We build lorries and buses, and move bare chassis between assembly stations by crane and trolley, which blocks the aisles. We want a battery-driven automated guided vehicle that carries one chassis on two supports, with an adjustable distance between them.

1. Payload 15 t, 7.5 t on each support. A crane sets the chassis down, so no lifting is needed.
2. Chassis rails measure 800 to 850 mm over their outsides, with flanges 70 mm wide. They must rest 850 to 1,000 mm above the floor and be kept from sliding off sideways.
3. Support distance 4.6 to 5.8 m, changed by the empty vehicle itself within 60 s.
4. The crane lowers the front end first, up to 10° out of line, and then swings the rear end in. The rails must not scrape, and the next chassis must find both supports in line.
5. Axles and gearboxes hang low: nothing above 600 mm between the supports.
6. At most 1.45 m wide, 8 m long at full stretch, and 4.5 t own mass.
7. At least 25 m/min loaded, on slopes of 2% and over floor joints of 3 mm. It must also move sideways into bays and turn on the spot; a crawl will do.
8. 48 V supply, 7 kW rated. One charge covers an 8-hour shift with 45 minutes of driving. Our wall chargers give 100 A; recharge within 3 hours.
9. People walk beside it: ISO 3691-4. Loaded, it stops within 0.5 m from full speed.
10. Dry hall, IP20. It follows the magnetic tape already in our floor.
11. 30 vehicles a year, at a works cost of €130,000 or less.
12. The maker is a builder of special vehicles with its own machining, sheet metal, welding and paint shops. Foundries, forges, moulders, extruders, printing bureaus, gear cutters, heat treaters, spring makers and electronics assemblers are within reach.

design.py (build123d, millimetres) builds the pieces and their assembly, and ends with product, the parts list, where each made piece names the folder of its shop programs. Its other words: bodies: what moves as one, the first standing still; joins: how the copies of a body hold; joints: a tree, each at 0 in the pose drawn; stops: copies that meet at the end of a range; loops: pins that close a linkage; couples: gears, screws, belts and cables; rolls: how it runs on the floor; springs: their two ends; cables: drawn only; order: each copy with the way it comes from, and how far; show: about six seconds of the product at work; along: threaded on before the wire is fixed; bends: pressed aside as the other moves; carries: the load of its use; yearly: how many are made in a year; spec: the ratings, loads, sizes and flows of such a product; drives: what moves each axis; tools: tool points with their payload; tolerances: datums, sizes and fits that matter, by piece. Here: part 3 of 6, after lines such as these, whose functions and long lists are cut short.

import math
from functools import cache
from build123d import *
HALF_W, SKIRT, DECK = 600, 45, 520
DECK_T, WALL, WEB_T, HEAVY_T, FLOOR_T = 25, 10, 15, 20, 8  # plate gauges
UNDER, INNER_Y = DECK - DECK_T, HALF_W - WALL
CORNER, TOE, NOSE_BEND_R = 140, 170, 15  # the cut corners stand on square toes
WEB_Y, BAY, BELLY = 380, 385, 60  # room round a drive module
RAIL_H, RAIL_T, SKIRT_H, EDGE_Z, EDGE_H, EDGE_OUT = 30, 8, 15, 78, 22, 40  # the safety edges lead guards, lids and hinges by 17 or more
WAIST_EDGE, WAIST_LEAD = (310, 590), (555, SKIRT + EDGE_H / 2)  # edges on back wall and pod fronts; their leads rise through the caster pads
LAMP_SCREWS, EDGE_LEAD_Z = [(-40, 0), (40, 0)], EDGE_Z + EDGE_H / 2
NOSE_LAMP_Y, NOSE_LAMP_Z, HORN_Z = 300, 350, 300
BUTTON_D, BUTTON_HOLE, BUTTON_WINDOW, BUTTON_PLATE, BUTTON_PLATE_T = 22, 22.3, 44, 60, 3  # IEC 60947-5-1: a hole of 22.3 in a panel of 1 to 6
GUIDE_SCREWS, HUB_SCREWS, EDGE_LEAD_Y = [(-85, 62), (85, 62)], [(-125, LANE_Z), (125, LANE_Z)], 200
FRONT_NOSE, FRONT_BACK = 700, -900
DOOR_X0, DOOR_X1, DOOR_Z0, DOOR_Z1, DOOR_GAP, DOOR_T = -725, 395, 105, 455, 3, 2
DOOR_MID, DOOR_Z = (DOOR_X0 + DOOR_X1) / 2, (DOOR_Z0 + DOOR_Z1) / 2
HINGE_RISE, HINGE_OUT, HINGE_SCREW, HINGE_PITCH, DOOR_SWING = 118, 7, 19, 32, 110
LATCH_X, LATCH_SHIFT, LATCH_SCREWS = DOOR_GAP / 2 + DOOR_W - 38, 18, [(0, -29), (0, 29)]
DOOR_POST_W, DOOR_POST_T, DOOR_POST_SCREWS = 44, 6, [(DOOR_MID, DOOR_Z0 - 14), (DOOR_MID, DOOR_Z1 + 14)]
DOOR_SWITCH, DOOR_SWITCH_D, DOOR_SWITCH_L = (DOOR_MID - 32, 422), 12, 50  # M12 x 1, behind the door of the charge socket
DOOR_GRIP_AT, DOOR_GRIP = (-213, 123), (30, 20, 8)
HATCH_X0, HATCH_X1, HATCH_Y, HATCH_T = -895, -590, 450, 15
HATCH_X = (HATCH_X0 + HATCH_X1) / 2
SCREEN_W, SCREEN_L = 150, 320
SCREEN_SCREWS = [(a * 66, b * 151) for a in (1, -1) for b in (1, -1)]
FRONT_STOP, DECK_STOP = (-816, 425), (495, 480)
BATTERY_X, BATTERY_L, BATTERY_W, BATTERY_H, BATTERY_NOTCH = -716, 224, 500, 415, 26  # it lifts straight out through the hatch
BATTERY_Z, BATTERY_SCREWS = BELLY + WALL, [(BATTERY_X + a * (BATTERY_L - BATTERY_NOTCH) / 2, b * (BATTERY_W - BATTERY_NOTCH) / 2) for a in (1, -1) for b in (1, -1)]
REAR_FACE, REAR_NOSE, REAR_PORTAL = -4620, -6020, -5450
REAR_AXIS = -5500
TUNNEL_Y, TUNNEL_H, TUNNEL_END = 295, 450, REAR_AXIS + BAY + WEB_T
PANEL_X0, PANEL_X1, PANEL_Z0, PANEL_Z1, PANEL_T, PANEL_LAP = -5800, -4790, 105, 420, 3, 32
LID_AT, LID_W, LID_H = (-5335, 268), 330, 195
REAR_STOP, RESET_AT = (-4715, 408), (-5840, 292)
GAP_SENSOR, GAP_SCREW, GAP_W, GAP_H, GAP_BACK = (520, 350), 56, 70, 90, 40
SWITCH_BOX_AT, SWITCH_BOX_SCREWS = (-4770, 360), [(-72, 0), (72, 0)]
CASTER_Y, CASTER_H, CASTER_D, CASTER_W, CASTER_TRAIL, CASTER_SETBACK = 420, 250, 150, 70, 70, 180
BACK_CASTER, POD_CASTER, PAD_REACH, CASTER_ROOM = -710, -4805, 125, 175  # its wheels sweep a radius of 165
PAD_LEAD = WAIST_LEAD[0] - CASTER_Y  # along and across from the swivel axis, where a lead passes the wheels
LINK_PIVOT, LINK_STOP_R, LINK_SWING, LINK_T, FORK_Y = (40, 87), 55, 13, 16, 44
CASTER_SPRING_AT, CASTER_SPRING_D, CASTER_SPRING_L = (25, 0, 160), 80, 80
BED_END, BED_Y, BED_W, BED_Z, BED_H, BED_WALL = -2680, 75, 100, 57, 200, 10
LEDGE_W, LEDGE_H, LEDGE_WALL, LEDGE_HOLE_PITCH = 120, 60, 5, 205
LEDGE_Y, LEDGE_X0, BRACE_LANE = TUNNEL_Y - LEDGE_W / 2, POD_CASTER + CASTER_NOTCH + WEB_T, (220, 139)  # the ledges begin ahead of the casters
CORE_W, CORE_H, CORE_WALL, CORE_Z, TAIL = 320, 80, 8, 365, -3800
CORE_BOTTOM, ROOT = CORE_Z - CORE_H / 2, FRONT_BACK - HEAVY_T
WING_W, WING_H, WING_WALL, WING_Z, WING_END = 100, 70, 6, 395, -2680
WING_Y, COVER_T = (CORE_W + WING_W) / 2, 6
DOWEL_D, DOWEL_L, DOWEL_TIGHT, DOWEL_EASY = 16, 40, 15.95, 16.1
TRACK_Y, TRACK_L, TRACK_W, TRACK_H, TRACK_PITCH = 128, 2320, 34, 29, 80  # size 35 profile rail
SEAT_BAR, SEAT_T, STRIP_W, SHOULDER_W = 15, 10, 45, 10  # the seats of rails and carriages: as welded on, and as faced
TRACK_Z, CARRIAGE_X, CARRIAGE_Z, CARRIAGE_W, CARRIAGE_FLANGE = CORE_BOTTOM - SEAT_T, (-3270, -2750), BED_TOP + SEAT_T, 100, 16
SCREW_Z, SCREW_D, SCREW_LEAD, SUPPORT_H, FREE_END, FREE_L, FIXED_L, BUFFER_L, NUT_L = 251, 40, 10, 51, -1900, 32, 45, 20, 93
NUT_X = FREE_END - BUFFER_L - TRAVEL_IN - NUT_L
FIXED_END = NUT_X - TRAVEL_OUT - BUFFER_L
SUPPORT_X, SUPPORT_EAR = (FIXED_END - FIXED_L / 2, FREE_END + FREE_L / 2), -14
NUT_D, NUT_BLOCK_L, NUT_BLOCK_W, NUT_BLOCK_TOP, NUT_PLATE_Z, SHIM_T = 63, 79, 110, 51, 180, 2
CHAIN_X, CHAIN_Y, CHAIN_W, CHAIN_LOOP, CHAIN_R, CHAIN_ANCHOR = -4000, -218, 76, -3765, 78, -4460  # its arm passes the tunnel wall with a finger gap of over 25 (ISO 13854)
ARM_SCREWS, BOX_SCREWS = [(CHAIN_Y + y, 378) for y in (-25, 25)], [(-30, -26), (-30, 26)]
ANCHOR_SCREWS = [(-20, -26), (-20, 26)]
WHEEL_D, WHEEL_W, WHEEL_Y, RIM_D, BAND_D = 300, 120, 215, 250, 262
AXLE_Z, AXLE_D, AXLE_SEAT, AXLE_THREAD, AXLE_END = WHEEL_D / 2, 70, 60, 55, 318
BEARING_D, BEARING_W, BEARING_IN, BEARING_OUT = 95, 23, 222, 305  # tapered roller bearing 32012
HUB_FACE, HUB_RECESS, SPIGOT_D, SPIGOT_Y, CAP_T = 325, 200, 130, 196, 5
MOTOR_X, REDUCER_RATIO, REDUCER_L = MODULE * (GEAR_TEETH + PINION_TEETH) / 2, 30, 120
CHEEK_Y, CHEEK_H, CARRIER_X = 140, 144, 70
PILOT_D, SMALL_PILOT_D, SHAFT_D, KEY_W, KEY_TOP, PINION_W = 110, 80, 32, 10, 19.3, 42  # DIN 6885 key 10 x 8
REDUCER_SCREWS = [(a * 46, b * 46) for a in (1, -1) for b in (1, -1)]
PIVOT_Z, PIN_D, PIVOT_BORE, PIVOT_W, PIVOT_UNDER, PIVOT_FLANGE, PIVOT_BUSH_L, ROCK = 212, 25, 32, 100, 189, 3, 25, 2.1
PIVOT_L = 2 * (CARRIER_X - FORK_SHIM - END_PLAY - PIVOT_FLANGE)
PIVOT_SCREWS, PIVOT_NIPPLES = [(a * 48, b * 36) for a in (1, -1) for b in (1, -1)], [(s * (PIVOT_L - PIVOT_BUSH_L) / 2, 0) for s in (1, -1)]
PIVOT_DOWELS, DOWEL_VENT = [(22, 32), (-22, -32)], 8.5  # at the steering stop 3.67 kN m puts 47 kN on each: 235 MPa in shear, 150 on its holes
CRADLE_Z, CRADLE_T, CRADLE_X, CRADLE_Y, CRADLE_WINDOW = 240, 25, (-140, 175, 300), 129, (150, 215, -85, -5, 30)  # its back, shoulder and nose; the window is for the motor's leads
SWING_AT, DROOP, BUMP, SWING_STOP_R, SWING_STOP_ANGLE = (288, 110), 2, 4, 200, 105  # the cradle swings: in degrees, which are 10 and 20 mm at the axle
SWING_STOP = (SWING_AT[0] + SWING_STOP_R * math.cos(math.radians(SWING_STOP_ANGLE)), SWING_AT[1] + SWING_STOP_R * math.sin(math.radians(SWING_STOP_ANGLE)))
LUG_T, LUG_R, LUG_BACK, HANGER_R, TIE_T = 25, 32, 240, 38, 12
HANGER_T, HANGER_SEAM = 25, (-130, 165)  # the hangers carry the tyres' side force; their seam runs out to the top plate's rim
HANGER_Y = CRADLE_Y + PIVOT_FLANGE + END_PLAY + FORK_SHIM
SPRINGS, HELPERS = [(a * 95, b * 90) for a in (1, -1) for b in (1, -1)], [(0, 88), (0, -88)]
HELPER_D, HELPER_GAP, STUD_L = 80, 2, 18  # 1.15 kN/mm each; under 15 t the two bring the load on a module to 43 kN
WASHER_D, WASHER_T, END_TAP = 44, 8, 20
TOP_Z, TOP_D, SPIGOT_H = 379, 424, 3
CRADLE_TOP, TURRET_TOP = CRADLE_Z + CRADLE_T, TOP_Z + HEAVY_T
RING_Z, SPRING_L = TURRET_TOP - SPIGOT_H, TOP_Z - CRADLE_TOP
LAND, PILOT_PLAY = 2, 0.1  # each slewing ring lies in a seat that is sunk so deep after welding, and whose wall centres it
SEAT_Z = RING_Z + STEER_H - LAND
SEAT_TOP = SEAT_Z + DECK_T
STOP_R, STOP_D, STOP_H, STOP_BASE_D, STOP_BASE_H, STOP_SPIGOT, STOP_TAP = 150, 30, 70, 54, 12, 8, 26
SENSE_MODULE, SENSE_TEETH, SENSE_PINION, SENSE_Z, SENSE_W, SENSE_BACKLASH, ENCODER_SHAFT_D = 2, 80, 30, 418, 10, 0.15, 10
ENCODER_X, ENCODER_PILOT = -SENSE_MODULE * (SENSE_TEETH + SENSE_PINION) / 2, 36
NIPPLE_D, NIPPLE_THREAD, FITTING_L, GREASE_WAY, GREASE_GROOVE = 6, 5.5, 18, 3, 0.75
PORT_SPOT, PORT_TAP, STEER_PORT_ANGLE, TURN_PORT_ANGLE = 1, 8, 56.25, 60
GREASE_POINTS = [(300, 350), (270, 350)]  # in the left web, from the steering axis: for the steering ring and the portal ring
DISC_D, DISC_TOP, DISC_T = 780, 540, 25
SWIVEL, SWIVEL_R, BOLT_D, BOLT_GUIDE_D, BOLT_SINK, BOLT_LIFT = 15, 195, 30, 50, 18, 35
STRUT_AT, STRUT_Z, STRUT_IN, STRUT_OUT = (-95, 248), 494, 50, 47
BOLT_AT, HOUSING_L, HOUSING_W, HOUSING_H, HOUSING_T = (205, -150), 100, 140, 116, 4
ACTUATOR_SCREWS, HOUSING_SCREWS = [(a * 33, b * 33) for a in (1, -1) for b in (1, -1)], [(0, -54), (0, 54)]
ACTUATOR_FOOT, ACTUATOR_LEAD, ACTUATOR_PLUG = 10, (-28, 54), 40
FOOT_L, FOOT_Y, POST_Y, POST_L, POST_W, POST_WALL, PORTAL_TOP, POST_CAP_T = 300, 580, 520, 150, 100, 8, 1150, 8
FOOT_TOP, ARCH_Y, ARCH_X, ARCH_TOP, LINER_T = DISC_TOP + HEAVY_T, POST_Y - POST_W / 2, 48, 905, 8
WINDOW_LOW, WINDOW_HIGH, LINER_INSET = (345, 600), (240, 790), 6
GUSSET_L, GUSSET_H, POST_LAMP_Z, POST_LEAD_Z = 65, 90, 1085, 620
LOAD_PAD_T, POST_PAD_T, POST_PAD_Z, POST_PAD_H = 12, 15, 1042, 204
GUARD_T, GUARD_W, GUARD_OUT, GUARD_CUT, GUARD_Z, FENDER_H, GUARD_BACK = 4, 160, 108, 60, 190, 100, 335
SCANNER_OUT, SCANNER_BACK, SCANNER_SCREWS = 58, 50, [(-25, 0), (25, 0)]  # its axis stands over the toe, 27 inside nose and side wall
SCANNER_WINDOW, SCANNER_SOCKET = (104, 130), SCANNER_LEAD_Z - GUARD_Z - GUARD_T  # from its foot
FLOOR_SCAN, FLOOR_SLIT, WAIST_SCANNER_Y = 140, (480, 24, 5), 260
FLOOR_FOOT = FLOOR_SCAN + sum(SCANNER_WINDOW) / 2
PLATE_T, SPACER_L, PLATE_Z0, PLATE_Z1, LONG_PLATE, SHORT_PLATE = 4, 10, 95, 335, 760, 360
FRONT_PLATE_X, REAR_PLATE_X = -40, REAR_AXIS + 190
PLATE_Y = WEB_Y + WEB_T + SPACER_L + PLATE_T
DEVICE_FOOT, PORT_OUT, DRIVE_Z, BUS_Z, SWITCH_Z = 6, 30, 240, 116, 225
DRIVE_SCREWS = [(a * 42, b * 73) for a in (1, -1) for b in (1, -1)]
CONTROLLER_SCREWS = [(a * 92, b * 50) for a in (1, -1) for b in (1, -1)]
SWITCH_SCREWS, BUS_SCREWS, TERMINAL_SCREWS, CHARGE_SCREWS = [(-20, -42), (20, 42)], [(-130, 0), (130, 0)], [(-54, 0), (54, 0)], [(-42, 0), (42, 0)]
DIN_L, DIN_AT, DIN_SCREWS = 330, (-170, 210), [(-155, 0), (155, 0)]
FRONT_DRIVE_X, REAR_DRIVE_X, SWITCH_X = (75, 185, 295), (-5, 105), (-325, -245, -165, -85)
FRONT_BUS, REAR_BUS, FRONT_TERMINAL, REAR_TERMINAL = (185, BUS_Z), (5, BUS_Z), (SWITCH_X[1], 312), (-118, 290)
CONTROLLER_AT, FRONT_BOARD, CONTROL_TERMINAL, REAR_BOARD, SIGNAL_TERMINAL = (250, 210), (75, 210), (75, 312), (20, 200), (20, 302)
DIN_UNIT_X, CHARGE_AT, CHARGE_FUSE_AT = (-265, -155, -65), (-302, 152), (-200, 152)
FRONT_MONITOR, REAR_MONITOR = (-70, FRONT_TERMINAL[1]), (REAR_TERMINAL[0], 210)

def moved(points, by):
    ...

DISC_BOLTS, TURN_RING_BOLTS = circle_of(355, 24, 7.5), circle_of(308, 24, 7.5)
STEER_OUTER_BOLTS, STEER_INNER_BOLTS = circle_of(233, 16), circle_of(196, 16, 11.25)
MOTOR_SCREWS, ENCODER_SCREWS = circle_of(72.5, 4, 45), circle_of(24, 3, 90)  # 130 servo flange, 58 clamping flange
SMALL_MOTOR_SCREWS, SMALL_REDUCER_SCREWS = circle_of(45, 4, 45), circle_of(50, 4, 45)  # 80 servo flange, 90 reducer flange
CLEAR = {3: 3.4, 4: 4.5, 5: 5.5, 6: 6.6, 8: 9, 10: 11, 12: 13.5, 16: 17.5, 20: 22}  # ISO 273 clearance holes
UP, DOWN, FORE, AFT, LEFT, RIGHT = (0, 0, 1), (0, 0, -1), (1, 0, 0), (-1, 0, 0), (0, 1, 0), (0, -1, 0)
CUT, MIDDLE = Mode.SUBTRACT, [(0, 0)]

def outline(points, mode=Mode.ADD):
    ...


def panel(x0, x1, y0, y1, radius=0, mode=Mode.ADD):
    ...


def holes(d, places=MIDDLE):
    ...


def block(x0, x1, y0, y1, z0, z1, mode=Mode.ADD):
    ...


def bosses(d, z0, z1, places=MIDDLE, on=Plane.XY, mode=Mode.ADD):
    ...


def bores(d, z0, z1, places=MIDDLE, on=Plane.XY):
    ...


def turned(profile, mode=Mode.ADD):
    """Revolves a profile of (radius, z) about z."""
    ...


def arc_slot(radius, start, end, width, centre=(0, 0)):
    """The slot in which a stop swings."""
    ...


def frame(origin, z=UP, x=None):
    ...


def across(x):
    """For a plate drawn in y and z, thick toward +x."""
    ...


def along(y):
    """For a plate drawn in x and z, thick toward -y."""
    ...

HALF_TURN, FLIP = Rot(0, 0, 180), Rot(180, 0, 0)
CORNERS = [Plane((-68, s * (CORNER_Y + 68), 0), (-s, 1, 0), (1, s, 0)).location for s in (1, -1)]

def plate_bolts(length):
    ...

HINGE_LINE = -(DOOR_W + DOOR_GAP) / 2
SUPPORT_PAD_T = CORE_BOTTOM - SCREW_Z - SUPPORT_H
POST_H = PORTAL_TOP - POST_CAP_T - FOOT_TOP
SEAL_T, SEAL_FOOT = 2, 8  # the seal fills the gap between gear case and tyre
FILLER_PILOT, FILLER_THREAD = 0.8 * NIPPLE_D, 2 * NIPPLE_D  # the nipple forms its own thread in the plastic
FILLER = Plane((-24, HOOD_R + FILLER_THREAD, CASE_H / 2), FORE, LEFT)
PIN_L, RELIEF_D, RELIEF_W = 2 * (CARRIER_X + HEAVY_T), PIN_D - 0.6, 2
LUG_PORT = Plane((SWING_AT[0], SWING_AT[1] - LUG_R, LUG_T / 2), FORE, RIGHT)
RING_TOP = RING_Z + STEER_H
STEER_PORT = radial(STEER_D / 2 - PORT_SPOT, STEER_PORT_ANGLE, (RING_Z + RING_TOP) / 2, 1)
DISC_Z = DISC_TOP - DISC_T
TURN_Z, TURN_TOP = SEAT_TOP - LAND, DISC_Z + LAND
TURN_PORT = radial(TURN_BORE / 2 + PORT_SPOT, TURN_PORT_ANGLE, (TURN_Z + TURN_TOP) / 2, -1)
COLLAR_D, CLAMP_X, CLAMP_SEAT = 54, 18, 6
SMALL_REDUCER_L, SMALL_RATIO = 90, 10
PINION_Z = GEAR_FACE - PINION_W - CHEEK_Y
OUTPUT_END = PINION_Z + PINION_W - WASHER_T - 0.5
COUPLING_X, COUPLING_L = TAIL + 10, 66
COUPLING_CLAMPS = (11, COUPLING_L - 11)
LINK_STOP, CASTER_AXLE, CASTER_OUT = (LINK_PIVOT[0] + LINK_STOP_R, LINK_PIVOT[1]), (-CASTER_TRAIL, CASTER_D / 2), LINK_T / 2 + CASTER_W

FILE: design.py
def make_caster_link():
    """A bell crank between the two wheels; its upright arm presses the spring."""
    (x, z), (seat_x, _, seat_z), (axle_x, axle_z) = LINK_PIVOT, CASTER_SPRING_AT, CASTER_AXLE
    with BuildPart() as link:
        with BuildSketch(Plane.XZ):
            outline([(axle_x - 25, axle_z - 25), (x, z - 28), (x + 72, z - 18), (x + 72, z + 29), (seat_x, z + 29), (seat_x, seat_z + 25), (seat_x - 20, seat_z + 25), (axle_x - 25, axle_z + 25)])
            arc_slot(LINK_STOP_R, 0, LINK_SWING, 16.1, LINK_PIVOT)
        extrude(amount=LINK_T / 2, both=True)
        bosses(CASTER_SPRING_D, seat_x - 10, seat_x, [(0, seat_z)], Plane.YZ)
        bosses(44, 0.1 - FORK_Y, FORK_Y - 0.1, [LINK_PIVOT], Plane.XZ)
        bores(25.1, -FORK_Y, FORK_Y, [LINK_PIVOT], Plane.XZ)
        bosses(30, 2 - CASTER_OUT, CASTER_OUT - 2, [CASTER_AXLE], Plane.XZ)
        for s in (1, -1):
            bosses(42, s * (CASTER_OUT - 8.9), s * (CASTER_OUT - 2), [CASTER_AXLE], Plane.XZ)
    return link.part


def make_caster_wheel():
    """One of the twin wheels, which turn freely of each other."""
    r, inner, out = CASTER_D / 2, LINK_T / 2 + 0.1, CASTER_OUT
    with BuildPart() as wheel:
        turned([(15.05, inner), (r - 3, inner), (r, inner + 3), (r, out - 3), (r - 3, out), (r - 18, out), (r - 22, out - 9), (15.05, out - 9)])
    return wheel.part


def make_encoder():
    with BuildPart() as encoder:
        bosses(58, 0, 50)
        bosses(ENCODER_PILOT - 0.03, -8, 0)
        bores(ENCODER_SHAFT_D + 0.06, -8, 20)
        bores(4, 0, 8, ENCODER_SCREWS)
    return encoder.part


def make_encoder_shaft():
    with BuildPart() as shaft:
        bosses(ENCODER_SHAFT_D - 0.02, -32, 19.9)
        block(-5, 5, -5, -4.5, -32, -14, CUT)
    return shaft.part


def make_bolt_actuator():
    """Its guide goes down through the disc, to 16 over the seat."""
    x, y = ACTUATOR_LEAD
    with BuildPart() as actuator:
        with BuildSketch():
            RectangleRounded(84, 84, 6)
            holes(CLEAR[8], ACTUATOR_SCREWS)
        extrude(amount=ACTUATOR_FOOT)
        bosses(70, 0, HOUSING_H - 8)
        bosses(BOLT_GUIDE_D - 0.04, SEAT_TOP + 16 - DISC_TOP, 0)
        block(x + 10, x + 22, 0, y + 8, ACTUATOR_PLUG - 10, ACTUATOR_PLUG + 25)
        bores(BOLT_D + 0.1, SEAT_TOP - DISC_TOP, 20)
        bores(BOLT_D + 8.2, 20, 26 + BOLT_LIFT)
    return actuator.part


def make_centring_bolt():
    """Its taper finds the hole within 1.2 degrees of the middle."""
    tip, r = SEAT_TOP - BOLT_SINK + 1 - DISC_TOP, BOLT_D / 2
    with BuildPart() as bolt:
        turned([(0, tip), (r - 5, tip), (r, tip + 9), (r, 20), (r + 4, 20), (r + 4, 26), (0, 26)])
    return bolt.part


STRUT_WAY = Vector(-SWIVEL_R, 0) - Vector(STRUT_AT)
STRUT_EYE, PISTON = 12, (118, 128)


def make_strut_pin():
    """The strut's axis is z = 0, and runs along x to the swivel's stop post."""
    foot = SEAT_TOP - STRUT_Z
    with BuildPart() as pin:
        with BuildSketch(Plane.XY.offset(foot)):
            RegularPolygon(11, 6, major_radius=False, rotation=30)
        extrude(amount=-foot - STRUT_EYE / 2 - 0.05)
        bosses(12, foot - STUD_L, foot)
        bosses(16, foot, STRUT_EYE / 2 + 4)
        bosses(22, STRUT_EYE / 2 + 0.05, STRUT_EYE / 2 + 4)
    return pin.part


def make_strut_case():
    end = PISTON[1] + STRUT_OUT
    with BuildPart() as case:
        bosses(30, -STRUT_EYE / 2, STRUT_EYE / 2)
        bosses(STRUT_EYE - 1, 0, 20, on=Plane.YZ)
        bosses(32, 18, end + 10, on=Plane.YZ)
        bores(16.1, -STRUT_EYE, STRUT_EYE)
        bores(26.1, PISTON[0] - STRUT_IN, end, on=Plane.YZ)
        bores(11.1, end, end + 10, on=Plane.YZ)
    return case.part


def make_strut_rod():
    eye = [(STRUT_WAY.length, 0)]
    with BuildPart() as rod:
        bosses(26, *PISTON, on=Plane.YZ)
        bosses(11, PISTON[0], STRUT_WAY.length, on=Plane.YZ)
        bosses(STOP_D + 16, -STRUT_EYE / 2, STRUT_EYE / 2, eye)
        bores(STOP_D + 0.1, -STRUT_EYE, STRUT_EYE, eye)
    return rod.part


def make_hinge_base():
    """About its pin, which is y; the wall lies at z = -HINGE_OUT. The lugs stop the door."""
    a = math.radians(DOOR_SWING)
    stop = [(u * math.cos(a) + 2 * math.sin(a), u * math.sin(a) - 2 * math.cos(a)) for u in (7.5, 13)]
    with BuildPart() as leaf:
        block(-28, -7.5, -26, 26, -HINGE_OUT, -2)
        for y in (-26, 12):
            with BuildSketch(Plane.XZ.offset(-y - 14)):
                Circle(6.5)
                outline([(0, 0), *stop, (-10, 9), (-10, -HINGE_OUT), (-3, -HINGE_OUT)])
            extrude(amount=14)
        bosses(6, -26, 26, on=Plane.XZ)
        bores(CLEAR[5], -HINGE_OUT, 0, [(-HINGE_SCREW, s * HINGE_PITCH / 2) for s in (1, -1)])
    return leaf.part


def make_hinge_leaf():
    with BuildPart() as leaf:
        block(7.5, 28, -26, 26, -HINGE_OUT, -2)
        block(1.5, 8, -11.9, 11.9, -6.5, -2)
        bosses(13, -11.9, 11.9, on=Plane.XZ)
        bores(6.1, -12, 12, on=Plane.XZ)
        bores(CLEAR[5], -HINGE_OUT, 0, [(HINGE_SCREW, s * HINGE_PITCH / 2) for s in (1, -1)])
    return leaf.part


CAM_Z = -WALL - DOOR_POST_T - 0.6


def make_latch_case():
    with BuildPart() as case:
        with BuildSketch():
            RectangleRounded(64, 76, 6)
            holes(CLEAR[4], LATCH_SCREWS)
        extrude(amount=3)
        block(-9, 9, -9, 9, CAM_Z + 0.1, 0)
        block(4, 8, -9, -6, CAM_Z - 4, CAM_Z + 1)
        block(-9, -6, 4, 8, CAM_Z - 4, CAM_Z + 1)
        bores(10.1, CAM_Z, 3)
    return case.part


def make_latch_cam():
    with BuildPart() as cam:
        bosses(10, CAM_Z, 3.1)
        bosses(24, 3.1, 6)
        block(-4, 4, -18, 18, 5, 15)
        bosses(12, CAM_Z - 4, CAM_Z)
        block(0, 34, -6, 6, CAM_Z - 4, CAM_Z)
    return cam.part


def make_door_grip():
    w, h, out = DOOR_GRIP
    with BuildPart() as grip:
        with BuildSketch():
            RectangleRounded(w, h, 4)
        extrude(amount=out)
        fillet(grip.edges().group_by(Axis.Z)[-1], 2)
    return grip.part


def make_door_switch():
    """Its collar seats on the back of the door post, z = 0; its face looks at the door's frame from 2 away."""
    with BuildPart() as switch:
        with BuildSketch():
            RegularPolygon(8.5, 6, major_radius=False)
        extrude(amount=4)
        bosses(DOOR_SWITCH_D, -DOOR_POST_T, DOOR_SWITCH_L)
    return switch.part


def make_lamp():
    with BuildPart() as lamp:
        with BuildSketch():
            RectangleRounded(96, 64, 8)
            holes(CLEAR[5], LAMP_SCREWS)
        extrude(amount=5)
        with BuildSketch():
            RectangleRounded(66, 58, 12)
        extrude(amount=20)
        fillet(lamp.edges().group_by(Axis.Z)[-1], 8)
    return lamp.part


BUTTON_BACK, BUTTON_THREAD = 45, 14

def make_button(head_d, neck, top):
    """A compact 22 mm device with its contacts inside; the face of its plate is z = 0."""
    back, r = -BUTTON_BACK - BUTTON_PLATE_T, BUTTON_D / 2
    with BuildPart() as button:
        turned([(0, back), (9.5, back), (9.5, -BUTTON_THREAD), (r, -BUTTON_THREAD), (r, 0), (14.5, 0), (14.5, neck), (head_d / 2, neck), (head_d / 2, top), (0, top)])
        fillet(button.edges().group_by(Axis.Z)[-1], min(6, top - neck - 1))
    return button.part


def make_scanner():
    """Stands on z = 0; its socket faces +y."""
    sill, head = SCANNER_WINDOW
    with BuildPart() as scanner:
        with BuildSketch():
            Circle(40)
            panel(-40, 40, 0, SCANNER_BACK)
        extrude(amount=sill)
        turned([(0, sill), (32, sill), (38, head), (38, head + 8), (0, head + 8)])
        bores(5, 0, 10, SCANNER_SCREWS)
    return scanner.part


def make_safety_edge(length, z0=EDGE_Z, height=EDGE_H):
    with BuildPart() as edge:
        with BuildSketch(Plane.YZ) as section:
            panel(z0, z0 + height, 0, EDGE_OUT)
            fillet(section.vertices().group_by(Axis.Y)[-1], 9)
        extrude(amount=length / 2, both=True)
    return edge.part


def device(w, h, depth, foot, screws, size, ribs=0):
    """A cased unit on its mounting foot (width, height), standing on z = 0."""
    with BuildPart() as unit:
        with BuildSketch():
            RectangleRounded(*foot, 3)
            holes(CLEAR[size], screws)
        extrude(amount=DEVICE_FOOT)
        with BuildSketch():
            RectangleRounded(w, h, 4)
        extrude(amount=depth)
        for k in range(ribs):
            x = (k - (ribs - 1) / 2) * w / (ribs + 1)
            block(x - 3, x + 3, -h / 2, h / 2, depth - 8, depth, CUT)
    return unit.part


DRIVE_H, SWITCH_W, SWITCH_H, BUS_L, BUS_H, TERMINAL_H, CONTROLLER_H, HUB_DEPTH, GUIDE_DEPTH = 130, 56, 66, 240, 40, 36, 130, 30, 24
SWITCH_BOX_H, DIN_UNIT_H, CHARGE_W, CHARGE_H = 130, 100, 70, 40
TERMINAL_W, TERMINAL_DEPTH, TERMINAL_SLOTS, MONITOR_H = 96, 68, 9, 45
BLADE_FUSES, BLADE_FUSE = 7, (3.8, 10.9, 9)  # mini blade fuses, ISO 8820-3


def make_servo_drive():
    return device(100, DRIVE_H, 70, (100, 160), DRIVE_SCREWS, 4, 7)


def make_controller():
    return device(168, CONTROLLER_H, 60, (200, CONTROLLER_H), CONTROLLER_SCREWS, 4, 11)


def make_switchgear(knob):
    with BuildPart() as unit:
        add(device(SWITCH_W, SWITCH_H, 50, (SWITCH_W, 98), SWITCH_SCREWS, 4))
        if knob:
            bosses(knob, 50, 80)
    return unit.part


def make_busbar():
    return device(BUS_L, BUS_H, 45, (BUS_L + 36, BUS_H), BUS_SCREWS, 4)


def make_terminal_block():
    """Four tiers of 18 poles at a pitch of 5.08. Two of its nine 24 V poles pass the feed on; each of the others has a fuse, which pulls out at the front."""
    with BuildPart() as terminals:
        add(device(TERMINAL_W, TERMINAL_H, TERMINAL_DEPTH, (TERMINAL_W + 24, TERMINAL_H), TERMINAL_SCREWS, 4, TERMINAL_SLOTS))
        with Locations((0, 0, TERMINAL_DEPTH - BLADE_FUSE[2] / 2)):
            with GridLocations(TERMINAL_W / (TERMINAL_SLOTS + 1), 0, BLADE_FUSES, 1):
                Box(*BLADE_FUSE)
    return terminals.part


def make_motion_monitor():
    return device(TERMINAL_W, MONITOR_H, 100, (TERMINAL_W + 24, MONITOR_H), TERMINAL_SCREWS, 4)


def make_charge_socket():
    with BuildPart() as socket:
        add(device(CHARGE_W, CHARGE_H, 60, (98, CHARGE_H), CHARGE_SCREWS, 4))
        bores(22, 40, 60, [(-18, 0), (18, 0)])
        bores(7, 40, 60, [(0, -10), (0, 10)])  # pilot contacts
    return socket.part


def make_charge_fuse():
    return device(CHARGE_W, CHARGE_H, 45, (98, CHARGE_H), CHARGE_SCREWS, 4)


def make_sensor_hub():
    return device(230, 40, HUB_DEPTH, (268, 40), [(y, 0) for y, _ in HUB_SCREWS], 5)


def make_guide_sensor():
    return device(150, 50, GUIDE_DEPTH, (188, 30), [(y, 0) for y, _ in GUIDE_SCREWS], 5)


def make_gap_sensor():
    """A scanner let into the pod's front, with its axis ahead of it: it watches for legs beside the beam and along the front unit."""
    with BuildPart() as sensor:
        with BuildSketch():
            RectangleRounded(24, 2 * GAP_SCREW + 16, 4)
            holes(CLEAR[5], [(0, -GAP_SCREW), (0, GAP_SCREW)])
        extrude(amount=DEVICE_FOOT)
        with BuildSketch(Plane.XY.offset(DEVICE_FOOT)):
            RectangleRounded(GAP_W, GAP_H, 3)
        extrude(amount=-GAP_BACK - DEVICE_FOOT)
        bosses(GAP_W - 8, 2 - GAP_H / 2, GAP_H / 2 - 2, [(0, DEVICE_FOOT + 2)], Plane.XZ)
    return sensor.part


def make_switch_box():
    return device(120, SWITCH_BOX_H, 60, (164, 60), SWITCH_BOX_SCREWS, 6)


def make_din_rail():  # EN 60715, 35 x 7.5
    with BuildPart() as rail:
        with BuildSketch(Plane.YZ):
            outline([(-17.5, 7.5), (-17.5, 6.5), (-13.5, 6.5), (-13.5, 0), (13.5, 0), (13.5, 6.5), (17.5, 6.5), (17.5, 7.5), (12.5, 7.5), (12.5, 1), (-12.5, 1), (-12.5, 7.5)])
        extrude(amount=DIN_L / 2, both=True)
        bores(CLEAR[4], 0, 1, DIN_SCREWS)
    return rail.part


def make_din_unit(w, depth):
    with BuildPart() as unit:
        block(-w / 2, w / 2, -DIN_UNIT_H / 2, DIN_UNIT_H / 2, 4, depth)
        block(-w / 2, w / 2, -17.5, 17.5, 6.5, 7.5, CUT)
        block(-w / 2, w / 2, -16.9, 16.9, 4, 7.5, CUT)
        for s in (1, -1):
            block(-w / 2, w / 2, s * 19, s * 21, 4, 24, CUT)  # behind the catches
            block(-w / 2, w / 2, s * 15.5, s * 17.5, 7.5, 24, CUT)
        for s in (1, -1):
            block(-w / 2, w / 2, s * (DIN_UNIT_H / 2 - 15), s * DIN_UNIT_H / 2, depth - 20, depth, CUT)
    return unit.part


def make_touch_panel():
    with BuildPart() as screen:
        with BuildSketch():
            RectangleRounded(SCREEN_W, SCREEN_L, 8)
            holes(CLEAR[4], SCREEN_SCREWS)
        extrude(amount=4)
        with BuildSketch():
            RectangleRounded(SCREEN_W - 36, SCREEN_L - 36, 6)
        extrude(amount=-40)
        block(-48, 48, -125, 125, 3, 4, CUT)
    return screen.part


POLE_Z, POLE_OUT, PLUS_X, MINUS_X = 330, BATTERY_W / 2 + 15, BATTERY_X + 12, BATTERY_X - 28
BATTERY_EYES = [(0, -200), (0, 200)]  # M12 for lifting eyes


def make_battery():
    """Its power plugs face right, that of its management left."""
    feet = moved(BATTERY_SCREWS, (-BATTERY_X, 0))
    with BuildPart() as battery:
        with BuildSketch():
            RectangleRounded(BATTERY_L, BATTERY_W, 10)
        extrude(amount=BATTERY_H)
        with Locations(*[(x, y, 6 + BATTERY_H / 2) for x, y in feet]):
            Box(BATTERY_NOTCH, BATTERY_NOTCH, BATTERY_H, mode=CUT)
        bores(CLEAR[8], 0, 6, feet)
        bores(12, BATTERY_H - END_TAP, BATTERY_H, BATTERY_EYES)
        bosses(28, 0, POLE_OUT, [(x - BATTERY_X, POLE_Z - BATTERY_Z) for x in (PLUS_X, MINUS_X)], Plane.XZ)
        bosses(20, -POLE_OUT, 0, [(0, POLE_Z - BATTERY_Z)], Plane.XZ)
    return battery.part


def make_chain_end(height):
    """End of the drag chain with its plugs; it stands on z = 0, and the chain leaves at x = 0."""
    with BuildPart() as end:
        block(-60, 0, -CHAIN_W / 2, CHAIN_W / 2, 0, height)
        if height > 40:
            bores(6, 0, 12, BOX_SCREWS)
        else:
            bores(CLEAR[5], 0, height, ANCHOR_SCREWS)
    return end.part


# ---------------------------------------------------------------- where the copies lie; front before rear, left before right

def each(frames, *places):
    return [f * p for f in frames for p in places]


def on(frames, points, z=0):
    return each(frames, *[Pos(x, y, z) for x, y in points])


def under(frames, points, z=0):
    return each(on(frames, points, z), FLIP)


def raised(frames, z):
    return each(frames, Pos(0, 0, z))


def outside(x, z, y=HALF_W):
    """On the left and the right side: y up, z outward."""
    return [frame((x, y, z), LEFT, AFT), frame((x, -y, z), RIGHT)]


def both_walls(y, t):
    """Left and right place of a plate that is drawn in x and z and stands from y outward."""
    return [along(y + t), along(-y)]


def both_hands(x, t):
    """Left and right place of a plate that is drawn in y and z and stands from x forward."""
    return [across(x), frame((x + t, 0, 0), AFT, RIGHT)]


def paired(x, y, z, t):
    """Left and right place of a level plate; the right one is turned over."""
    return [Pos(x, y, z), Pos(x, -y, z + t) * FLIP]


HERE, BOTH = [Pos()], (1, -1)
UNITS, NOSES, PORTALS = [Pos(), Pos(REAR_AXIS, 0, 0)], [Pos(FRONT_NOSE, 0, 0), Pos(REAR_NOSE, 0, 0) * HALF_TURN], [Pos(), Pos(REAR_PORTAL, 0, 0)]
HALVES = each(UNITS, Pos(), HALF_TURN)
WHEELS = each(HALVES, frame((0, 0, AXLE_Z), LEFT))
CHEEKS, KEEPERS = (each(HALVES, frame((0, y, AXLE_Z), RIGHT)) for y in (CHEEK_Y + HEAVY_T, CHEEK_Y))
REDUCERS = each(HALVES, frame((MOTOR_X, CHEEK_Y, AXLE_Z), LEFT))
MOTORS = each(REDUCERS, Pos(0, 0, -REDUCER_L) * HALF_TURN)
BEARINGS = each(WHEELS, Pos(0, 0, BEARING_IN), Pos(0, 0, BEARING_OUT) * FLIP)
PIN_WASHERS, PINION_WASHERS = each(UNITS, frame((-PIN_L / 2, 0, PIVOT_Z), AFT)), raised(REDUCERS, PINION_Z + PINION_W - WASHER_T)
SWING_PINS = each(UNITS, *[frame((x, 0, z), LEFT) for x, z in (SWING_AT, SWING_STOP)])
SWING_WASHERS = raised(each(SWING_PINS, Pos(), FLIP), HANGER_Y + HANGER_T)
LUGS, FILLERS = each(UNITS, *both_walls(CRADLE_Y - LUG_T, LUG_T)), each(raised(REDUCERS, HEAVY_T), FILLER.location)
SPRING_SEATS = each(on(UNITS, SPRINGS), Pos(0, 0, CRADLE_TOP), Pos(0, 0, TOP_Z) * FLIP)
ENCODERS = each(UNITS, Pos(ENCODER_X, 0, SEAT_Z))
SENSE_PINIONS = each(UNITS, Pos(ENCODER_X, 0, SENSE_Z) * Rot(0, 0, 180 / SENSE_PINION))
CASTERS = [Pos(x, s * CASTER_Y, 0) for x in (FRONT_NOSE - CASTER_SETBACK, BACK_CASTER, POD_CASTER, REAR_NOSE + CASTER_SETBACK) for s in BOTH]
CASTER_WHEELS = each(CASTERS, *[frame((-CASTER_TRAIL, 0, CASTER_D / 2), side) for side in (LEFT, RIGHT)])
GUARDS = each(NOSES, *CORNERS)
SCANNERS = each(GUARDS, frame((0, GUARD_Z + GUARD_T, SCANNER_OUT), LEFT))
HOLDERS = [frame((FRONT_BACK, s * WAIST_SCANNER_Y, 0), AFT, RIGHT) for s in BOTH] + each(NOSES, frame((-WALL, 0, 0), AFT, RIGHT))
FLOOR_SCANNERS = [holder * frame((0, FLOOR_FOOT, SCANNER_OUT), RIGHT, x) for holder, x in zip(HOLDERS, (AFT, AFT, FORE, FORE))]  # those in the noses face their wall
WAIST_EDGES = [frame((x, s * sum(WAIST_EDGE) / 2, 0), out, x_way) for x, out, x_way in ((FRONT_BACK, AFT, RIGHT), (REAR_FACE, FORE, LEFT)) for s in BOTH]
PAD_LEADS = [Pos(x, s * (CASTER_Y + PAD_LEAD), CASTER_H) for x in (BACK_CASTER - PAD_LEAD, POD_CASTER + PAD_LEAD) for s in BOTH]
NOSE_LAMPS = each(NOSES, *[frame((0, s * NOSE_LAMP_Y, NOSE_LAMP_Z), FORE) for s in BOTH])
HUBS, GUIDES = (each(NOSES, frame((-WALL, 0, screws[0][1]), AFT)) for screws in (HUB_SCREWS, GUIDE_SCREWS))
DOORS = [frame((x, s * HALF_W, DOOR_Z), side, way) for s, side in ((1, LEFT), (-1, RIGHT)) for x, way in ((DOOR_X0 + DOOR_GAP / 2, FORE), (DOOR_X1 - DOOR_GAP / 2, AFT))]
HINGES, LATCHES = on(DOORS, [(0, s * HINGE_RISE) for s in BOTH], HINGE_OUT), on(DOORS, [(LATCH_X, 0)])
DOOR_SKINS, WEBS = each(DOORS, Pos(-HINGE_LINE, 0, 0) * FLIP), both_walls(WEB_Y, WEB_T)
WEB_PORTS = on(WEBS[:1], GREASE_POINTS[:1] + moved(GREASE_POINTS[:1], (REAR_AXIS, 0)) + GREASE_POINTS[1:])
RING_PORTS = each(UNITS, STEER_PORT.location) + [TURN_PORT.location]
LIDS = outside(*LID_AT, HALF_W + PANEL_T)
(CONTROL, POWER), (SIGNAL, DRIVE) = outside(FRONT_PLATE_X, 0, PLATE_Y), outside(REAR_PLATE_X, 0, PLATE_Y)
PLATE_BOLTS = on([CONTROL, POWER], plate_bolts(LONG_PLATE)) + on([SIGNAL, DRIVE], plate_bolts(SHORT_PLATE))
SERVO_DRIVES = on([POWER], [(x, DRIVE_Z) for x in FRONT_DRIVE_X]) + on([DRIVE], [(x, DRIVE_Z) for x in REAR_DRIVE_X])
SWITCHGEAR, BUSBARS = on([POWER], [(x, SWITCH_Z) for x in SWITCH_X]), [POWER * Pos(*FRONT_BUS), DRIVE * Pos(*REAR_BUS)]
TERMINALS = [CONTROL * Pos(*CONTROL_TERMINAL), POWER * Pos(*FRONT_TERMINAL), SIGNAL * Pos(*SIGNAL_TERMINAL), DRIVE * Pos(*REAR_TERMINAL)]
BOARDS, CONTROLLER, DIN_RAIL = [CONTROL * Pos(*FRONT_BOARD), SIGNAL * Pos(*REAR_BOARD)], [CONTROL * Pos(*CONTROLLER_AT)], [CONTROL * Pos(*DIN_AT)]
DIN_UNITS, CHARGE_SOCKET = on([CONTROL], [(x, DIN_AT[1]) for x in DIN_UNIT_X]), [POWER * Pos(*CHARGE_AT)]
CHARGE_FUSE, MONITORS = [POWER * Pos(*CHARGE_FUSE_AT)], [POWER * Pos(*FRONT_MONITOR), DRIVE * Pos(*REAR_MONITOR)]
GAP_SENSORS = [frame((REAR_FACE, s * GAP_SENSOR[0], GAP_SENSOR[1]), FORE) for s in BOTH]
SWITCH_BOX, SCREEN, ACTUATOR = [frame((SWITCH_BOX_AT[0], TUNNEL_Y, SWITCH_BOX_AT[1]), RIGHT)], [Pos(HATCH_X, 0, DECK + HATCH_T)], [Pos(*BOLT_AT, DISC_TOP)]
STRUT = [frame((*STRUT_AT, STRUT_Z), UP, tuple(STRUT_WAY))]
FRONT_STOPS, REAR_STOPS, RESETS = outside(*FRONT_STOP) + on(HERE, [(DECK_STOP[0], s * DECK_STOP[1]) for s in BOTH], DECK), outside(*REAR_STOP), outside(*RESET_AT)
HORNS = each(NOSES, frame((0, 0, HORN_Z), FORE))
BUTTON_PLATES = FRONT_STOPS + HORNS[:1] + REAR_STOPS + RESETS + HORNS[1:]
POST_PADS = each(PORTALS, frame((0, ARCH_Y, POST_PAD_Z), RIGHT), frame((0, -ARCH_Y, POST_PAD_Z), LEFT))
POST_LAMPS = each(PORTALS, *outside(0, POST_LAMP_Z, POST_Y + POST_W / 2), *[frame((POST_L / 2, s * POST_Y, POST_LAMP_Z), FORE, UP) for s in BOTH])
CARRIAGES = [Pos(x, s * TRACK_Y, CARRIAGE_Z) for s in BOTH for x in CARRIAGE_X]
TRACKS, SUPPORTS = [Pos(TAIL, s * TRACK_Y, TRACK_Z) for s in BOTH], [Pos(x, 0, SCREW_Z) for x in SUPPORT_X]
BRACES = both_hands(LEDGE_X0 - WEB_T, WEB_T)
SPINDLE = [frame((0, 0, SCREW_Z), FORE)]
COUPLING = each(SPINDLE, Pos(0, 0, COUPLING_X) * HALF_TURN)
LENGTH_REDUCER = raised(SPINDLE, TAIL - HEAVY_T + LAND)
LENGTH_MOTOR = raised(LENGTH_REDUCER, -SMALL_REDUCER_L)
ANCHOR, PLUG_BOX = [Pos(CHAIN_ANCHOR, CHAIN_Y, BED_Z + LEDGE_H)], [Pos(CHAIN_X, CHAIN_Y, CORE_BOTTOM)]
ANCHOR_H, PLUG_BOX_H, ARCH_SEAT = 32, 56, ARCH_TOP + HEAVY_T

YELLOW, ORANGE, GREY = "#f0b41e paint", "#d4501e paint", "dark grey paint"
MILD, STRONG, SHEET, ZINC_SHEET, TOUGH = "mild steel S235", "structural steel S355", "steel DC01", "galvanised steel DX51D", "alloy steel 42CrMo4"

# name: (material, finish, places)
MADE = {
    "Front deck": (MILD, YELLOW, raised(HERE, UNDER)),
    "Rear deck": (MILD, YELLOW, raised(HERE, UNDER)),
    "Front left wall": (MILD, YELLOW, [along(HALF_W)]),
    "Front right wall": (MILD, YELLOW, [along(-HALF_W)]),
    "Rear left wall": (MILD, YELLOW, [along(HALF_W)]),
    "Rear right wall": (MILD, YELLOW, [along(-HALF_W)]),
    "Nose wall": (MILD, YELLOW, each(NOSES, across(-WALL))),
    "Toe shelf": (MILD, YELLOW, each(NOSES, *paired(0, 0, TOE, WALL))),
    "Back wall": (MILD, YELLOW, [across(FRONT_BACK)]),
    "Front web": (MILD, YELLOW, WEBS),
    "Rear web": (MILD, YELLOW, WEBS),
    "Bulkhead": (MILD, YELLOW, [across(-BAY - WEB_T)]),
    "Wheel arch": (MILD, YELLOW, [across(BAY)]),
    "Rear bulkhead": (MILD, ORANGE, [across(TUNNEL_END - WEB_T)]),
    "Turntable seat": (MILD, YELLOW, raised(UNITS[:1], SEAT_Z)),
    "Steering seat": (MILD, YELLOW, raised(UNITS[1:], SEAT_Z)),
    "Corner pad": (MILD, YELLOW, each(NOSES, *paired(-CASTER_SETBACK, CASTER_Y, CASTER_H, HEAVY_T))),
    "Back pad": (MILD, YELLOW, paired(BACK_CASTER, CASTER_Y, CASTER_H, HEAVY_T)),
    "Pod pad": (MILD, YELLOW, paired(POD_CASTER, CASTER_Y, CASTER_H, HEAVY_T)),
    "Battery floor": (MILD, YELLOW, raised(HERE, BELLY)),
    "Bay floor": (MILD, YELLOW, paired(0, 0, BELLY, FLOOR_T)),
    "Pod floor": (MILD, YELLOW, paired(0, 0, BELLY, FLOOR_T)),
    "Pod front": (MILD, YELLOW, both_hands(REAR_FACE - WEB_T, WEB_T)),
    "Tunnel wall": (MILD, ORANGE, both_walls(TUNNEL_Y, WEB_T)),
    "Lintel": (MILD, ORANGE, [across(REAR_FACE - WEB_T)]),
    "Door post": (MILD, ORANGE, both_walls(INNER_Y - DOOR_POST_T, DOOR_POST_T)),
    "Door": (SHEET, ORANGE, DOOR_SKINS),
    "Door frame": (MILD, ORANGE, raised(DOOR_SKINS, DOOR_T)),
    "Side panel": (SHEET, ORANGE, both_walls(HALF_W, PANEL_T)),
    "Service lid": (SHEET, ORANGE, under(LIDS, MIDDLE, SPACER_L + DOOR_T)),
    "Hatch": ("aluminium 5052-H32", ORANGE, raised(HERE, DECK)),
    "Bridge cover": (MILD, ORANGE, raised(HERE, DECK)),
    "Portal base": (MILD, ORANGE, raised(HERE, DECK)),
    "Front rail": ("aluminium 6063-T6", "aluminium", both_walls(HALF_W, RAIL_T)),
    "Rear rail": ("aluminium 6063-T6", "aluminium", both_walls(HALF_W, RAIL_T)),
    "Front skirt": ("rubber EPDM", "black rubber", on(HERE, [(0, INNER_Y), (0, -HALF_W - RAIL_T)], SKIRT - SKIRT_H)),
    "Rear skirt": ("rubber EPDM", "black rubber", on(HERE, [(0, INNER_Y), (0, -HALF_W - RAIL_T)], SKIRT - SKIRT_H)),
    "Pod skirt": ("rubber EPDM", "black rubber", [frame((REAR_FACE - WEB_T / 2 + s * (WALL + RAIL_T) / 2, 0, SKIRT - SKIRT_H), UP, (0, s, 0)) for s in BOTH]),
    "Button plate": ("stainless steel 304", "stainless steel", BUTTON_PLATES),
    "Guard cup": (MILD, ORANGE, GUARDS),
    "Guard fender": (MILD, ORANGE, each(GUARDS, Pos(0, GUARD_Z + GUARD_T + FENDER_H / 2, GUARD_OUT - 2) * FLIP)),
    "Guard hood": (MILD, ORANGE, GUARDS),
    "Scanner holder": (MILD, ORANGE, HOLDERS),
    "Control plate": (ZINC_SHEET, "zinc steel", raised([CONTROL], -PLATE_T)),
    "Power plate": (ZINC_SHEET, "zinc steel", raised([POWER], -PLATE_T)),
    "Signal plate": (ZINC_SHEET, "zinc steel", raised([SIGNAL], -PLATE_T)),
    "Drive plate": (ZINC_SHEET, "zinc steel", raised([DRIVE], -PLATE_T)),
    "IO board": ("FR4", "green plastic", raised(BOARDS, SPACER_L)),
    "Bed tube": (STRONG, ORANGE, [Pos(TUNNEL_END, s * (BED_Y + BED_W / 2), BED_Z + BED_H / 2) for s in BOTH]),
    "Ledge": (STRONG, ORANGE, [Pos(LEDGE_X0, s * LEDGE_Y, BED_Z + LEDGE_H / 2) for s in BOTH]),
    "Bed brace": (STRONG, ORANGE, BRACES),
    "Bed end": (MILD, ORANGE, both_hands(BED_END, WALL)),
    "Bed tie": (MILD, ORANGE, [across(REAR_FACE - HEAVY_T), across(BED_END - 60)]),
    "Nut plate": (MILD, ORANGE, [Pos(NUT_X, 0, NUT_PLATE_Z + LAND - HEAVY_T)]),
    "Datum pad": (MILD, ORANGE, raised(CARRIAGES[:2], -SEAT_T)),
    "Carriage pad": (MILD, ORANGE, raised(CARRIAGES[2:], -SEAT_T)),
    "Beam core": (STRONG, ORANGE, [Pos(TAIL, 0, CORE_Z)]),
    "Track strip": (MILD, ORANGE, [Pos(TAIL, TRACK_Y, CORE_BOTTOM) * FLIP, Pos(TAIL + TRACK_L, -TRACK_Y, CORE_BOTTOM) * HALF_TURN * FLIP]),
    "Beam wing": (STRONG, ORANGE, [Pos(WING_END, s * WING_Y, WING_Z) for s in BOTH]),
    "Wing cap": (MILD, ORANGE, on([across(WING_END - WING_WALL)], [(s * WING_Y, WING_Z) for s in BOTH])),
    "Beam cover": (MILD, ORANGE, raised(HERE, WING_Z + WING_H / 2)),
    "Root flange": (STRONG, ORANGE, [across(ROOT)]),
    "Tail plate": (STRONG, ORANGE, [across(TAIL - HEAVY_T)]),
    "Fixed pad": (MILD, ORANGE, under(SUPPORTS[:1], MIDDLE, SUPPORT_H + SUPPORT_PAD_T)),
    "Free pad": (MILD, ORANGE, under(SUPPORTS[1:], MIDDLE, SUPPORT_H + SUPPORT_PAD_T)),
    "Nut shim": ("stainless steel 304", "stainless steel", [Pos(NUT_X, 0, NUT_PLATE_Z)]),
    "Nut block": ("steel C45", "blackened steel", [Pos(NUT_X, 0, SCREW_Z)]),
    "Chain arm": (MILD, ORANGE, [Pos(TAIL - HEAVY_T, CHAIN_Y, CORE_BOTTOM)]),
    "Turntable disc": (MILD, ORANGE, raised(HERE, DISC_Z)),
    "Bolt housing": (MILD, ORANGE, [frame((*BOLT_AT, DISC_TOP), LEFT, UP)]),
    "Bolt lid": (MILD, ORANGE, raised(ACTUATOR, HOUSING_H)),
    "Portal foot": (STRONG, ORANGE, raised(PORTALS, DISC_TOP)),
    "Left post": (STRONG, ORANGE, on(PORTALS, [(0, POST_Y)], FOOT_TOP)),
    "Right post": (STRONG, ORANGE, on(PORTALS, [(0, -POST_Y)], FOOT_TOP)),
    "Post cap": (MILD, ORANGE, on(PORTALS, [(0, s * POST_Y) for s in BOTH], FOOT_TOP + POST_H)),
    "Arch cheek": (STRONG, ORANGE, each(PORTALS, across(ARCH_X), across(-ARCH_X - WALL))),
    "Arch liner": (MILD, ORANGE, raised(PORTALS, WINDOW_HIGH[1] + LINER_INSET)),
    "Arch sill": (MILD, ORANGE, raised(PORTALS, WINDOW_LOW[1] - LINER_INSET - LINER_T)),
    "Arch top": (STRONG, ORANGE, raised(PORTALS, ARCH_TOP)),
    "Gusset": (MILD, ORANGE, each(PORTALS, *[frame((a * POST_L / 2, s * POST_Y + a * WALL / 2, FOOT_TOP), (0, -a, 0), (a, 0, 0)) for s in BOTH for a in BOTH])),
    "Load pad": ("phenolic laminate", "#b9a27c plastic", raised(PORTALS, ARCH_SEAT)),
    "Post pad": ("acetal (POM)", "#b9a27c plastic", POST_PADS),
    "Carrier cheek": (STRONG, GREY, CHEEKS),
    "Carrier web": (STRONG, GREY, each(HALVES, across(CARRIER_X))),
    "Axle": (TOUGH, "steel", each(UNITS, frame((0, 0, AXLE_Z), RIGHT))),
    "Axle keeper": (MILD, "zinc steel", KEEPERS),
    "Wheel hub": ("steel C45", "blackened steel", WHEELS),
    "Hub cap": (MILD, "zinc steel", raised(WHEELS, HUB_FACE)),
    "Wheel gear": (TOUGH, "steel", WHEELS),
    "Pinion": ("case-hardening steel 16MnCr5", "steel", raised(REDUCERS, PINION_Z)),
    "Gear guard": ("PA12", "black plastic", raised(REDUCERS, HEAVY_T)),
    "Gear pan": (SHEET, GREY, raised(WHEELS, CHEEK_Y + HEAVY_T)),
    "Gear band": (SHEET, GREY, raised(WHEELS, CHEEK_Y + HEAVY_T)),
    "Pin washer": (MILD, "zinc steel", PIN_WASHERS),
    "Pinion washer": (MILD, "zinc steel", PINION_WASHERS),
    "Swing washer": (MILD, "zinc steel", SWING_WASHERS),
    "Rocker pin": (TOUGH, "steel", each(UNITS, frame((-PIN_L / 2, 0, PIVOT_Z), FORE))),
    "Pivot block": ("steel C45", "blackened steel", UNITS),
    "Pivot bush": ("phosphor bronze", "bronze", each(HALVES, frame((PIVOT_L / 2, 0, PIVOT_Z), AFT))),
    "Cradle": (STRONG, GREY, raised(UNITS, CRADLE_Z)),
    "Cradle lug": (STRONG, GREY, LUGS),
    "Cradle web": (STRONG, GREY, each(UNITS, across(LUG_BACK + 10))),
    "Hanger": (STRONG, GREY, each(UNITS, *both_walls(HANGER_Y, HANGER_T))),
    "Hanger tie": (STRONG, GREY, each(UNITS, across(SWING_AT[0] + HANGER_R))),
    "Swing pin": (TOUGH, "steel", SWING_PINS),
    "Swing bush": ("phosphor bronze", "bronze", under(each(SWING_PINS[::2], Pos(), FLIP), MIDDLE, CRADLE_Y)),
    "Spring seat": (MILD, "zinc steel", SPRING_SEATS),
    "Spring": ("spring steel", "blackened steel", on(UNITS, SPRINGS, CRADLE_TOP)),
    "Top plate": (STRONG, GREY, raised(UNITS, TOP_Z)),
    "Stop post": (TOUGH, "blackened steel", on(UNITS, [(STOP_R, 0)], TURRET_TOP) + under(HERE, [(-SWIVEL_R, 0)], DISC_Z)),
    "Steering gear": ("aluminium 6061-T6", "aluminium", raised(UNITS, TURRET_TOP)),
    "Encoder pinion": ("brass C360", "brass", SENSE_PINIONS),
    "Encoder bracket": ("aluminium 6061-T6", "aluminium", ENCODERS),
    "Slip ring stay": (MILD, "zinc steel", raised(UNITS, SEAT_TOP)),
}
SHARED_FOLDERS = {"Pin washer": "end_washer", "Pinion washer": "end_washer", "Swing washer": "end_washer", "Swing bush": "pivot_bush"}


def tapped(d, pitch, places, z0, z1):
    return [{"male": False, "d": d, "pitch": pitch, "from": [x, y, z0], "to": [x, y, z1]} for x, y in places]


def stud(z):
    return [{"male": True, "d": 12, "pitch": 1.75, "from": [0, 0, z], "to": [0, 0, z - STUD_L]}]


def port_thread(port):
    return [{"male": False, "d": NIPPLE_D, "pitch": 1, "from": list(port.origin), "to": list(port.origin - port.z_dir * PORT_TAP)}]


def nipple_thread(pitch=1, length=NIPPLE_THREAD):
    return [{"male": True, "d": NIPPLE_D, "pitch": pitch, "from": [0, 0, 0], "to": [0, 0, -length]}]


def clamp_threads(*heights):
    return [{"male": False, "d": 5, "pitch": 0.8, "from": [CLAMP_X, -0.75, z], "to": [CLAMP_X, -18, z]} for z in heights]


def clamp_screws(hubs, *heights):
    return each(hubs, *[frame((CLAMP_X, CLAMP_SEAT, z), LEFT) for z in heights])


WHEEL_MOTOR = "servo motor 48 V 1.5 kW 3000 rpm 4.8 N m, 130 flange, with 8 N m brake and multiturn absolute sin/cos encoder SIL 2"
LENGTH_MOTOR_NAME = "servo motor 48 V 750 W 3000 rpm 2.4 N m, 80 flange, with 4 N m brake and multiturn absolute sin/cos encoder SIL 2"
WHEEL_REDUCER, SMALL_REDUCER = "planetary reducer 115, 30:1, 230 N m", "planetary reducer 90, 10:1, 60 N m"
CASTER, TAPER = "spring-loaded twin swivel castor 150 x 2 x 70, trail 70, travel 25, cast polyurethane, 2300 kg at 2 km/h", "tapered roller bearing 32012 X"
STEERING_RING, PORTAL_RING = "sealed four-point slewing bearing 500 x 360 x 45", "sealed four-point slewing bearing 746 x 580 x 55"
BALL_SCREW, GUIDE = "ball screw 40 x 10 with flange nut, ends machined", "linear guide size 35, rail 2320 with flange carriages"
ENCODER, LOCK = "two-channel multiturn absolute encoder 58, CANopen Safety, PL d, 24 V", "motor-drawn locking bolt 30, 24 V 40 W, 1000 N, 35 stroke, spring engaged, with state switches"
CENTRING_STRUT = "double-acting spring centring strut, 1200 N preload, 50 each way, with eyes and pivot stud M12"
SLIP_RING = "slip ring 80 x 125, 6 x 50 A (120 A for 10 s) and 24 signal rings, with plugs"
HINGE, LATCH = "surface hinge 56 x 52 with 110 degree stop", "quarter-turn cam latch with wing knob and detent"
TYRE = "press-on polyurethane tyre 300 x 120 x 250 on a steel band"
GROMMET = "self-adhesive grommet strip, EPDM 2 thick, cut to the window"
SCANNER, FORK_SHIMS = "safety laser scanner 270 degrees, field 5.5 m, 24 V 6 W", "pack of shim rings DIN 988 25 x 35, 2 thick as drawn"
NIPPLE, FITTING = "grease nipple DIN 71412 A M6 x 1", "compression fitting M6 x 1 for 6 mm grease line"

M22 = [{"male": True, "d": BUTTON_D, "pitch": 1.5, "from": [0, 0, -BUTTON_PLATE_T], "to": [0, 0, -BUTTON_THREAD]}]
BLACK, PALE = "black plastic", "light grey plastic"

# name: (what is ordered, finish, grams, places, threads)
BOUGHT = {
    "Tyre": (TYRE, "#8a3b1c rubber", 2400, raised(WHEELS, WHEEL_Y)),
    "Tyre band": (TYRE, "steel", 4600, raised(WHEELS, WHEEL_Y)),  # sold 0.4 tight on the rim, and drawn as stretched to within 0.09
    "Bearing cone": (TAPER, "steel", 400, BEARINGS),
    "Bearing cup": (TAPER, "steel", 190, BEARINGS),
    "Hub seal": ("radial shaft seal 70 x 95 x 10 NBR", "black rubber", 50, raised(WHEELS, SPIGOT_Y + 4)),
    "Locknut": ("self-locking shaft nut M55 x 2", "steel", 160, raised(WHEELS, BEARING_OUT), tapped(AXLE_THREAD, 2, MIDDLE, 0, 11)),
    "Case seal": ("self-adhesive wiper seal, NBR profile 4 x 10, cut to length", "black rubber", 25, raised(WHEELS, WHEEL_Y - SEAL_T)),
    "Rocker shim": (FORK_SHIMS, "steel", 7, each(HALVES, frame((CARRIER_X, 0, PIVOT_Z), AFT))),
    "Swing shim": (FORK_SHIMS, "steel", 7, under(each(SWING_PINS[::2], Pos(), FLIP), MIDDLE, HANGER_Y)),
    "Rocker nipple": (NIPPLE, "zinc steel", 3, under(UNITS, PIVOT_NIPPLES, PIVOT_UNDER), nipple_thread()),
    "Swing nipple": (NIPPLE, "zinc steel", 3, each(LUGS, LUG_PORT.location), nipple_thread()),
    "Gear nipple": ("self-forming grease nipple DIN 71412 A S6 x 1, with long shank", "zinc steel", 4, FILLERS, nipple_thread(-1, FILLER_THREAD)),
    "Ring nipple": (NIPPLE, "zinc steel", 3, under(WEB_PORTS, MIDDLE), nipple_thread()),
    "Web fitting": (FITTING, "brass", 10, raised(WEB_PORTS, WEB_T), nipple_thread()),
    "Ring fitting": (FITTING, "brass", 10, RING_PORTS, nipple_thread()),
    "Pivot dowel": ("hardened dowel pin ISO 8734, 16 m6 x 40", "steel", 62, on(UNITS, PIVOT_DOWELS, CRADLE_Z - DOWEL_L / 2)),
    "Wheel motor stator": (WHEEL_MOTOR, "black paint", 7000, MOTORS),
    "Wheel motor rotor": (WHEEL_MOTOR, "steel", 2400, MOTORS),
    "Wheel reducer case": (WHEEL_REDUCER, "aluminium", 7200, REDUCERS, tapped(8, 1.25, REDUCER_SCREWS, 0, -16) + tapped(8, 1.25, MOTOR_SCREWS, -REDUCER_L, 16 - REDUCER_L)),
    "Wheel reducer input": (WHEEL_REDUCER, "steel", 600, REDUCERS, clamp_threads(16 - REDUCER_L)),
    "Wheel reducer output": (WHEEL_REDUCER, "steel", 1200, REDUCERS, tapped(8, 1.25, MIDDLE, OUTPUT_END, OUTPUT_END - END_TAP)),
    "Steering inner ring": (STEERING_RING, "steel", 11000, UNITS),
    "Steering outer ring": (STEERING_RING, "steel", 15000, UNITS, tapped(12, 1.75, STEER_OUTER_BOLTS, RING_TOP, RING_Z + 7) + port_thread(STEER_PORT)),
    "Portal inner ring": (PORTAL_RING, "steel", 27000, HERE, port_thread(TURN_PORT)),
    "Portal outer ring": (PORTAL_RING, "steel", 33000, HERE, tapped(12, 1.75, DISC_BOLTS, TURN_TOP, TURN_Z + 8)),
    "Encoder": (ENCODER, "aluminium", 280, ENCODERS, tapped(4, 0.7, ENCODER_SCREWS, 0, 8)),
    "Encoder shaft": (ENCODER, "steel", 40, raised(SENSE_PINIONS, SEAT_Z - SENSE_Z)),
    "Slip ring body": (SLIP_RING, "aluminium", 1700, UNITS),
    "Slip ring head": (SLIP_RING, BLACK, 700, UNITS),
    "Helper spring": ("polyurethane hollow spring 80 x 112, 1.15 kN/mm, bonded to a foot with stud M12", "#c8a050 rubber", 750, on(UNITS, HELPERS, CRADLE_TOP), stud(0)),
    "Caster plate": (CASTER, "zinc steel", 3600, CASTERS),
    "Caster fork": (CASTER, "zinc steel", 5800, CASTERS),
    "Caster link": (CASTER, "zinc steel", 3900, CASTERS),
    "Caster spring": (CASTER, "#c8a050 rubber", 450, each(CASTERS, frame(CASTER_SPRING_AT, FORE))),
    "Caster wheel": (CASTER, "#8a3b1c rubber", 5200, CASTER_WHEELS),
    "Track": (GUIDE, "steel", 14600, TRACKS),
    "Carriage": (GUIDE, "steel", 1560, CARRIAGES),
    "Ball screw": (BALL_SCREW, "chrome", 16500, SPINDLE),
    "Ball nut": (BALL_SCREW, "steel", 1900, raised(SPINDLE, NUT_X)),
    "Fixed support": ("ball screw support BK30 with paired angular bearings and locknut", "blackened steel", 3000, SUPPORTS[:1]),
    "Free support": ("ball screw support BF30 with ball bearing", "blackened steel", 1950, SUPPORTS[1:]),
    "Buffer": ("polyurethane stop ring 60 x 42 x 20", BLACK, 35, raised(SPINDLE, FIXED_END) + raised(SPINDLE, FREE_END - BUFFER_L)),
    "Coupling": ("clamping jaw coupling 55 x 66, bores 22 and 25, 60 N m", "aluminium", 340, COUPLING, clamp_threads(*COUPLING_CLAMPS)),
    "Length motor stator": (LENGTH_MOTOR_NAME, "black paint", 3000, LENGTH_MOTOR),
    "Length motor rotor": (LENGTH_MOTOR_NAME, "steel", 700, LENGTH_MOTOR),
    "Length reducer case": (SMALL_REDUCER, "aluminium", 2200, LENGTH_REDUCER, tapped(6, 1, SMALL_REDUCER_SCREWS, 0, -16) + tapped(6, 1, SMALL_MOTOR_SCREWS, -SMALL_REDUCER_L, 16 - SMALL_REDUCER_L)),
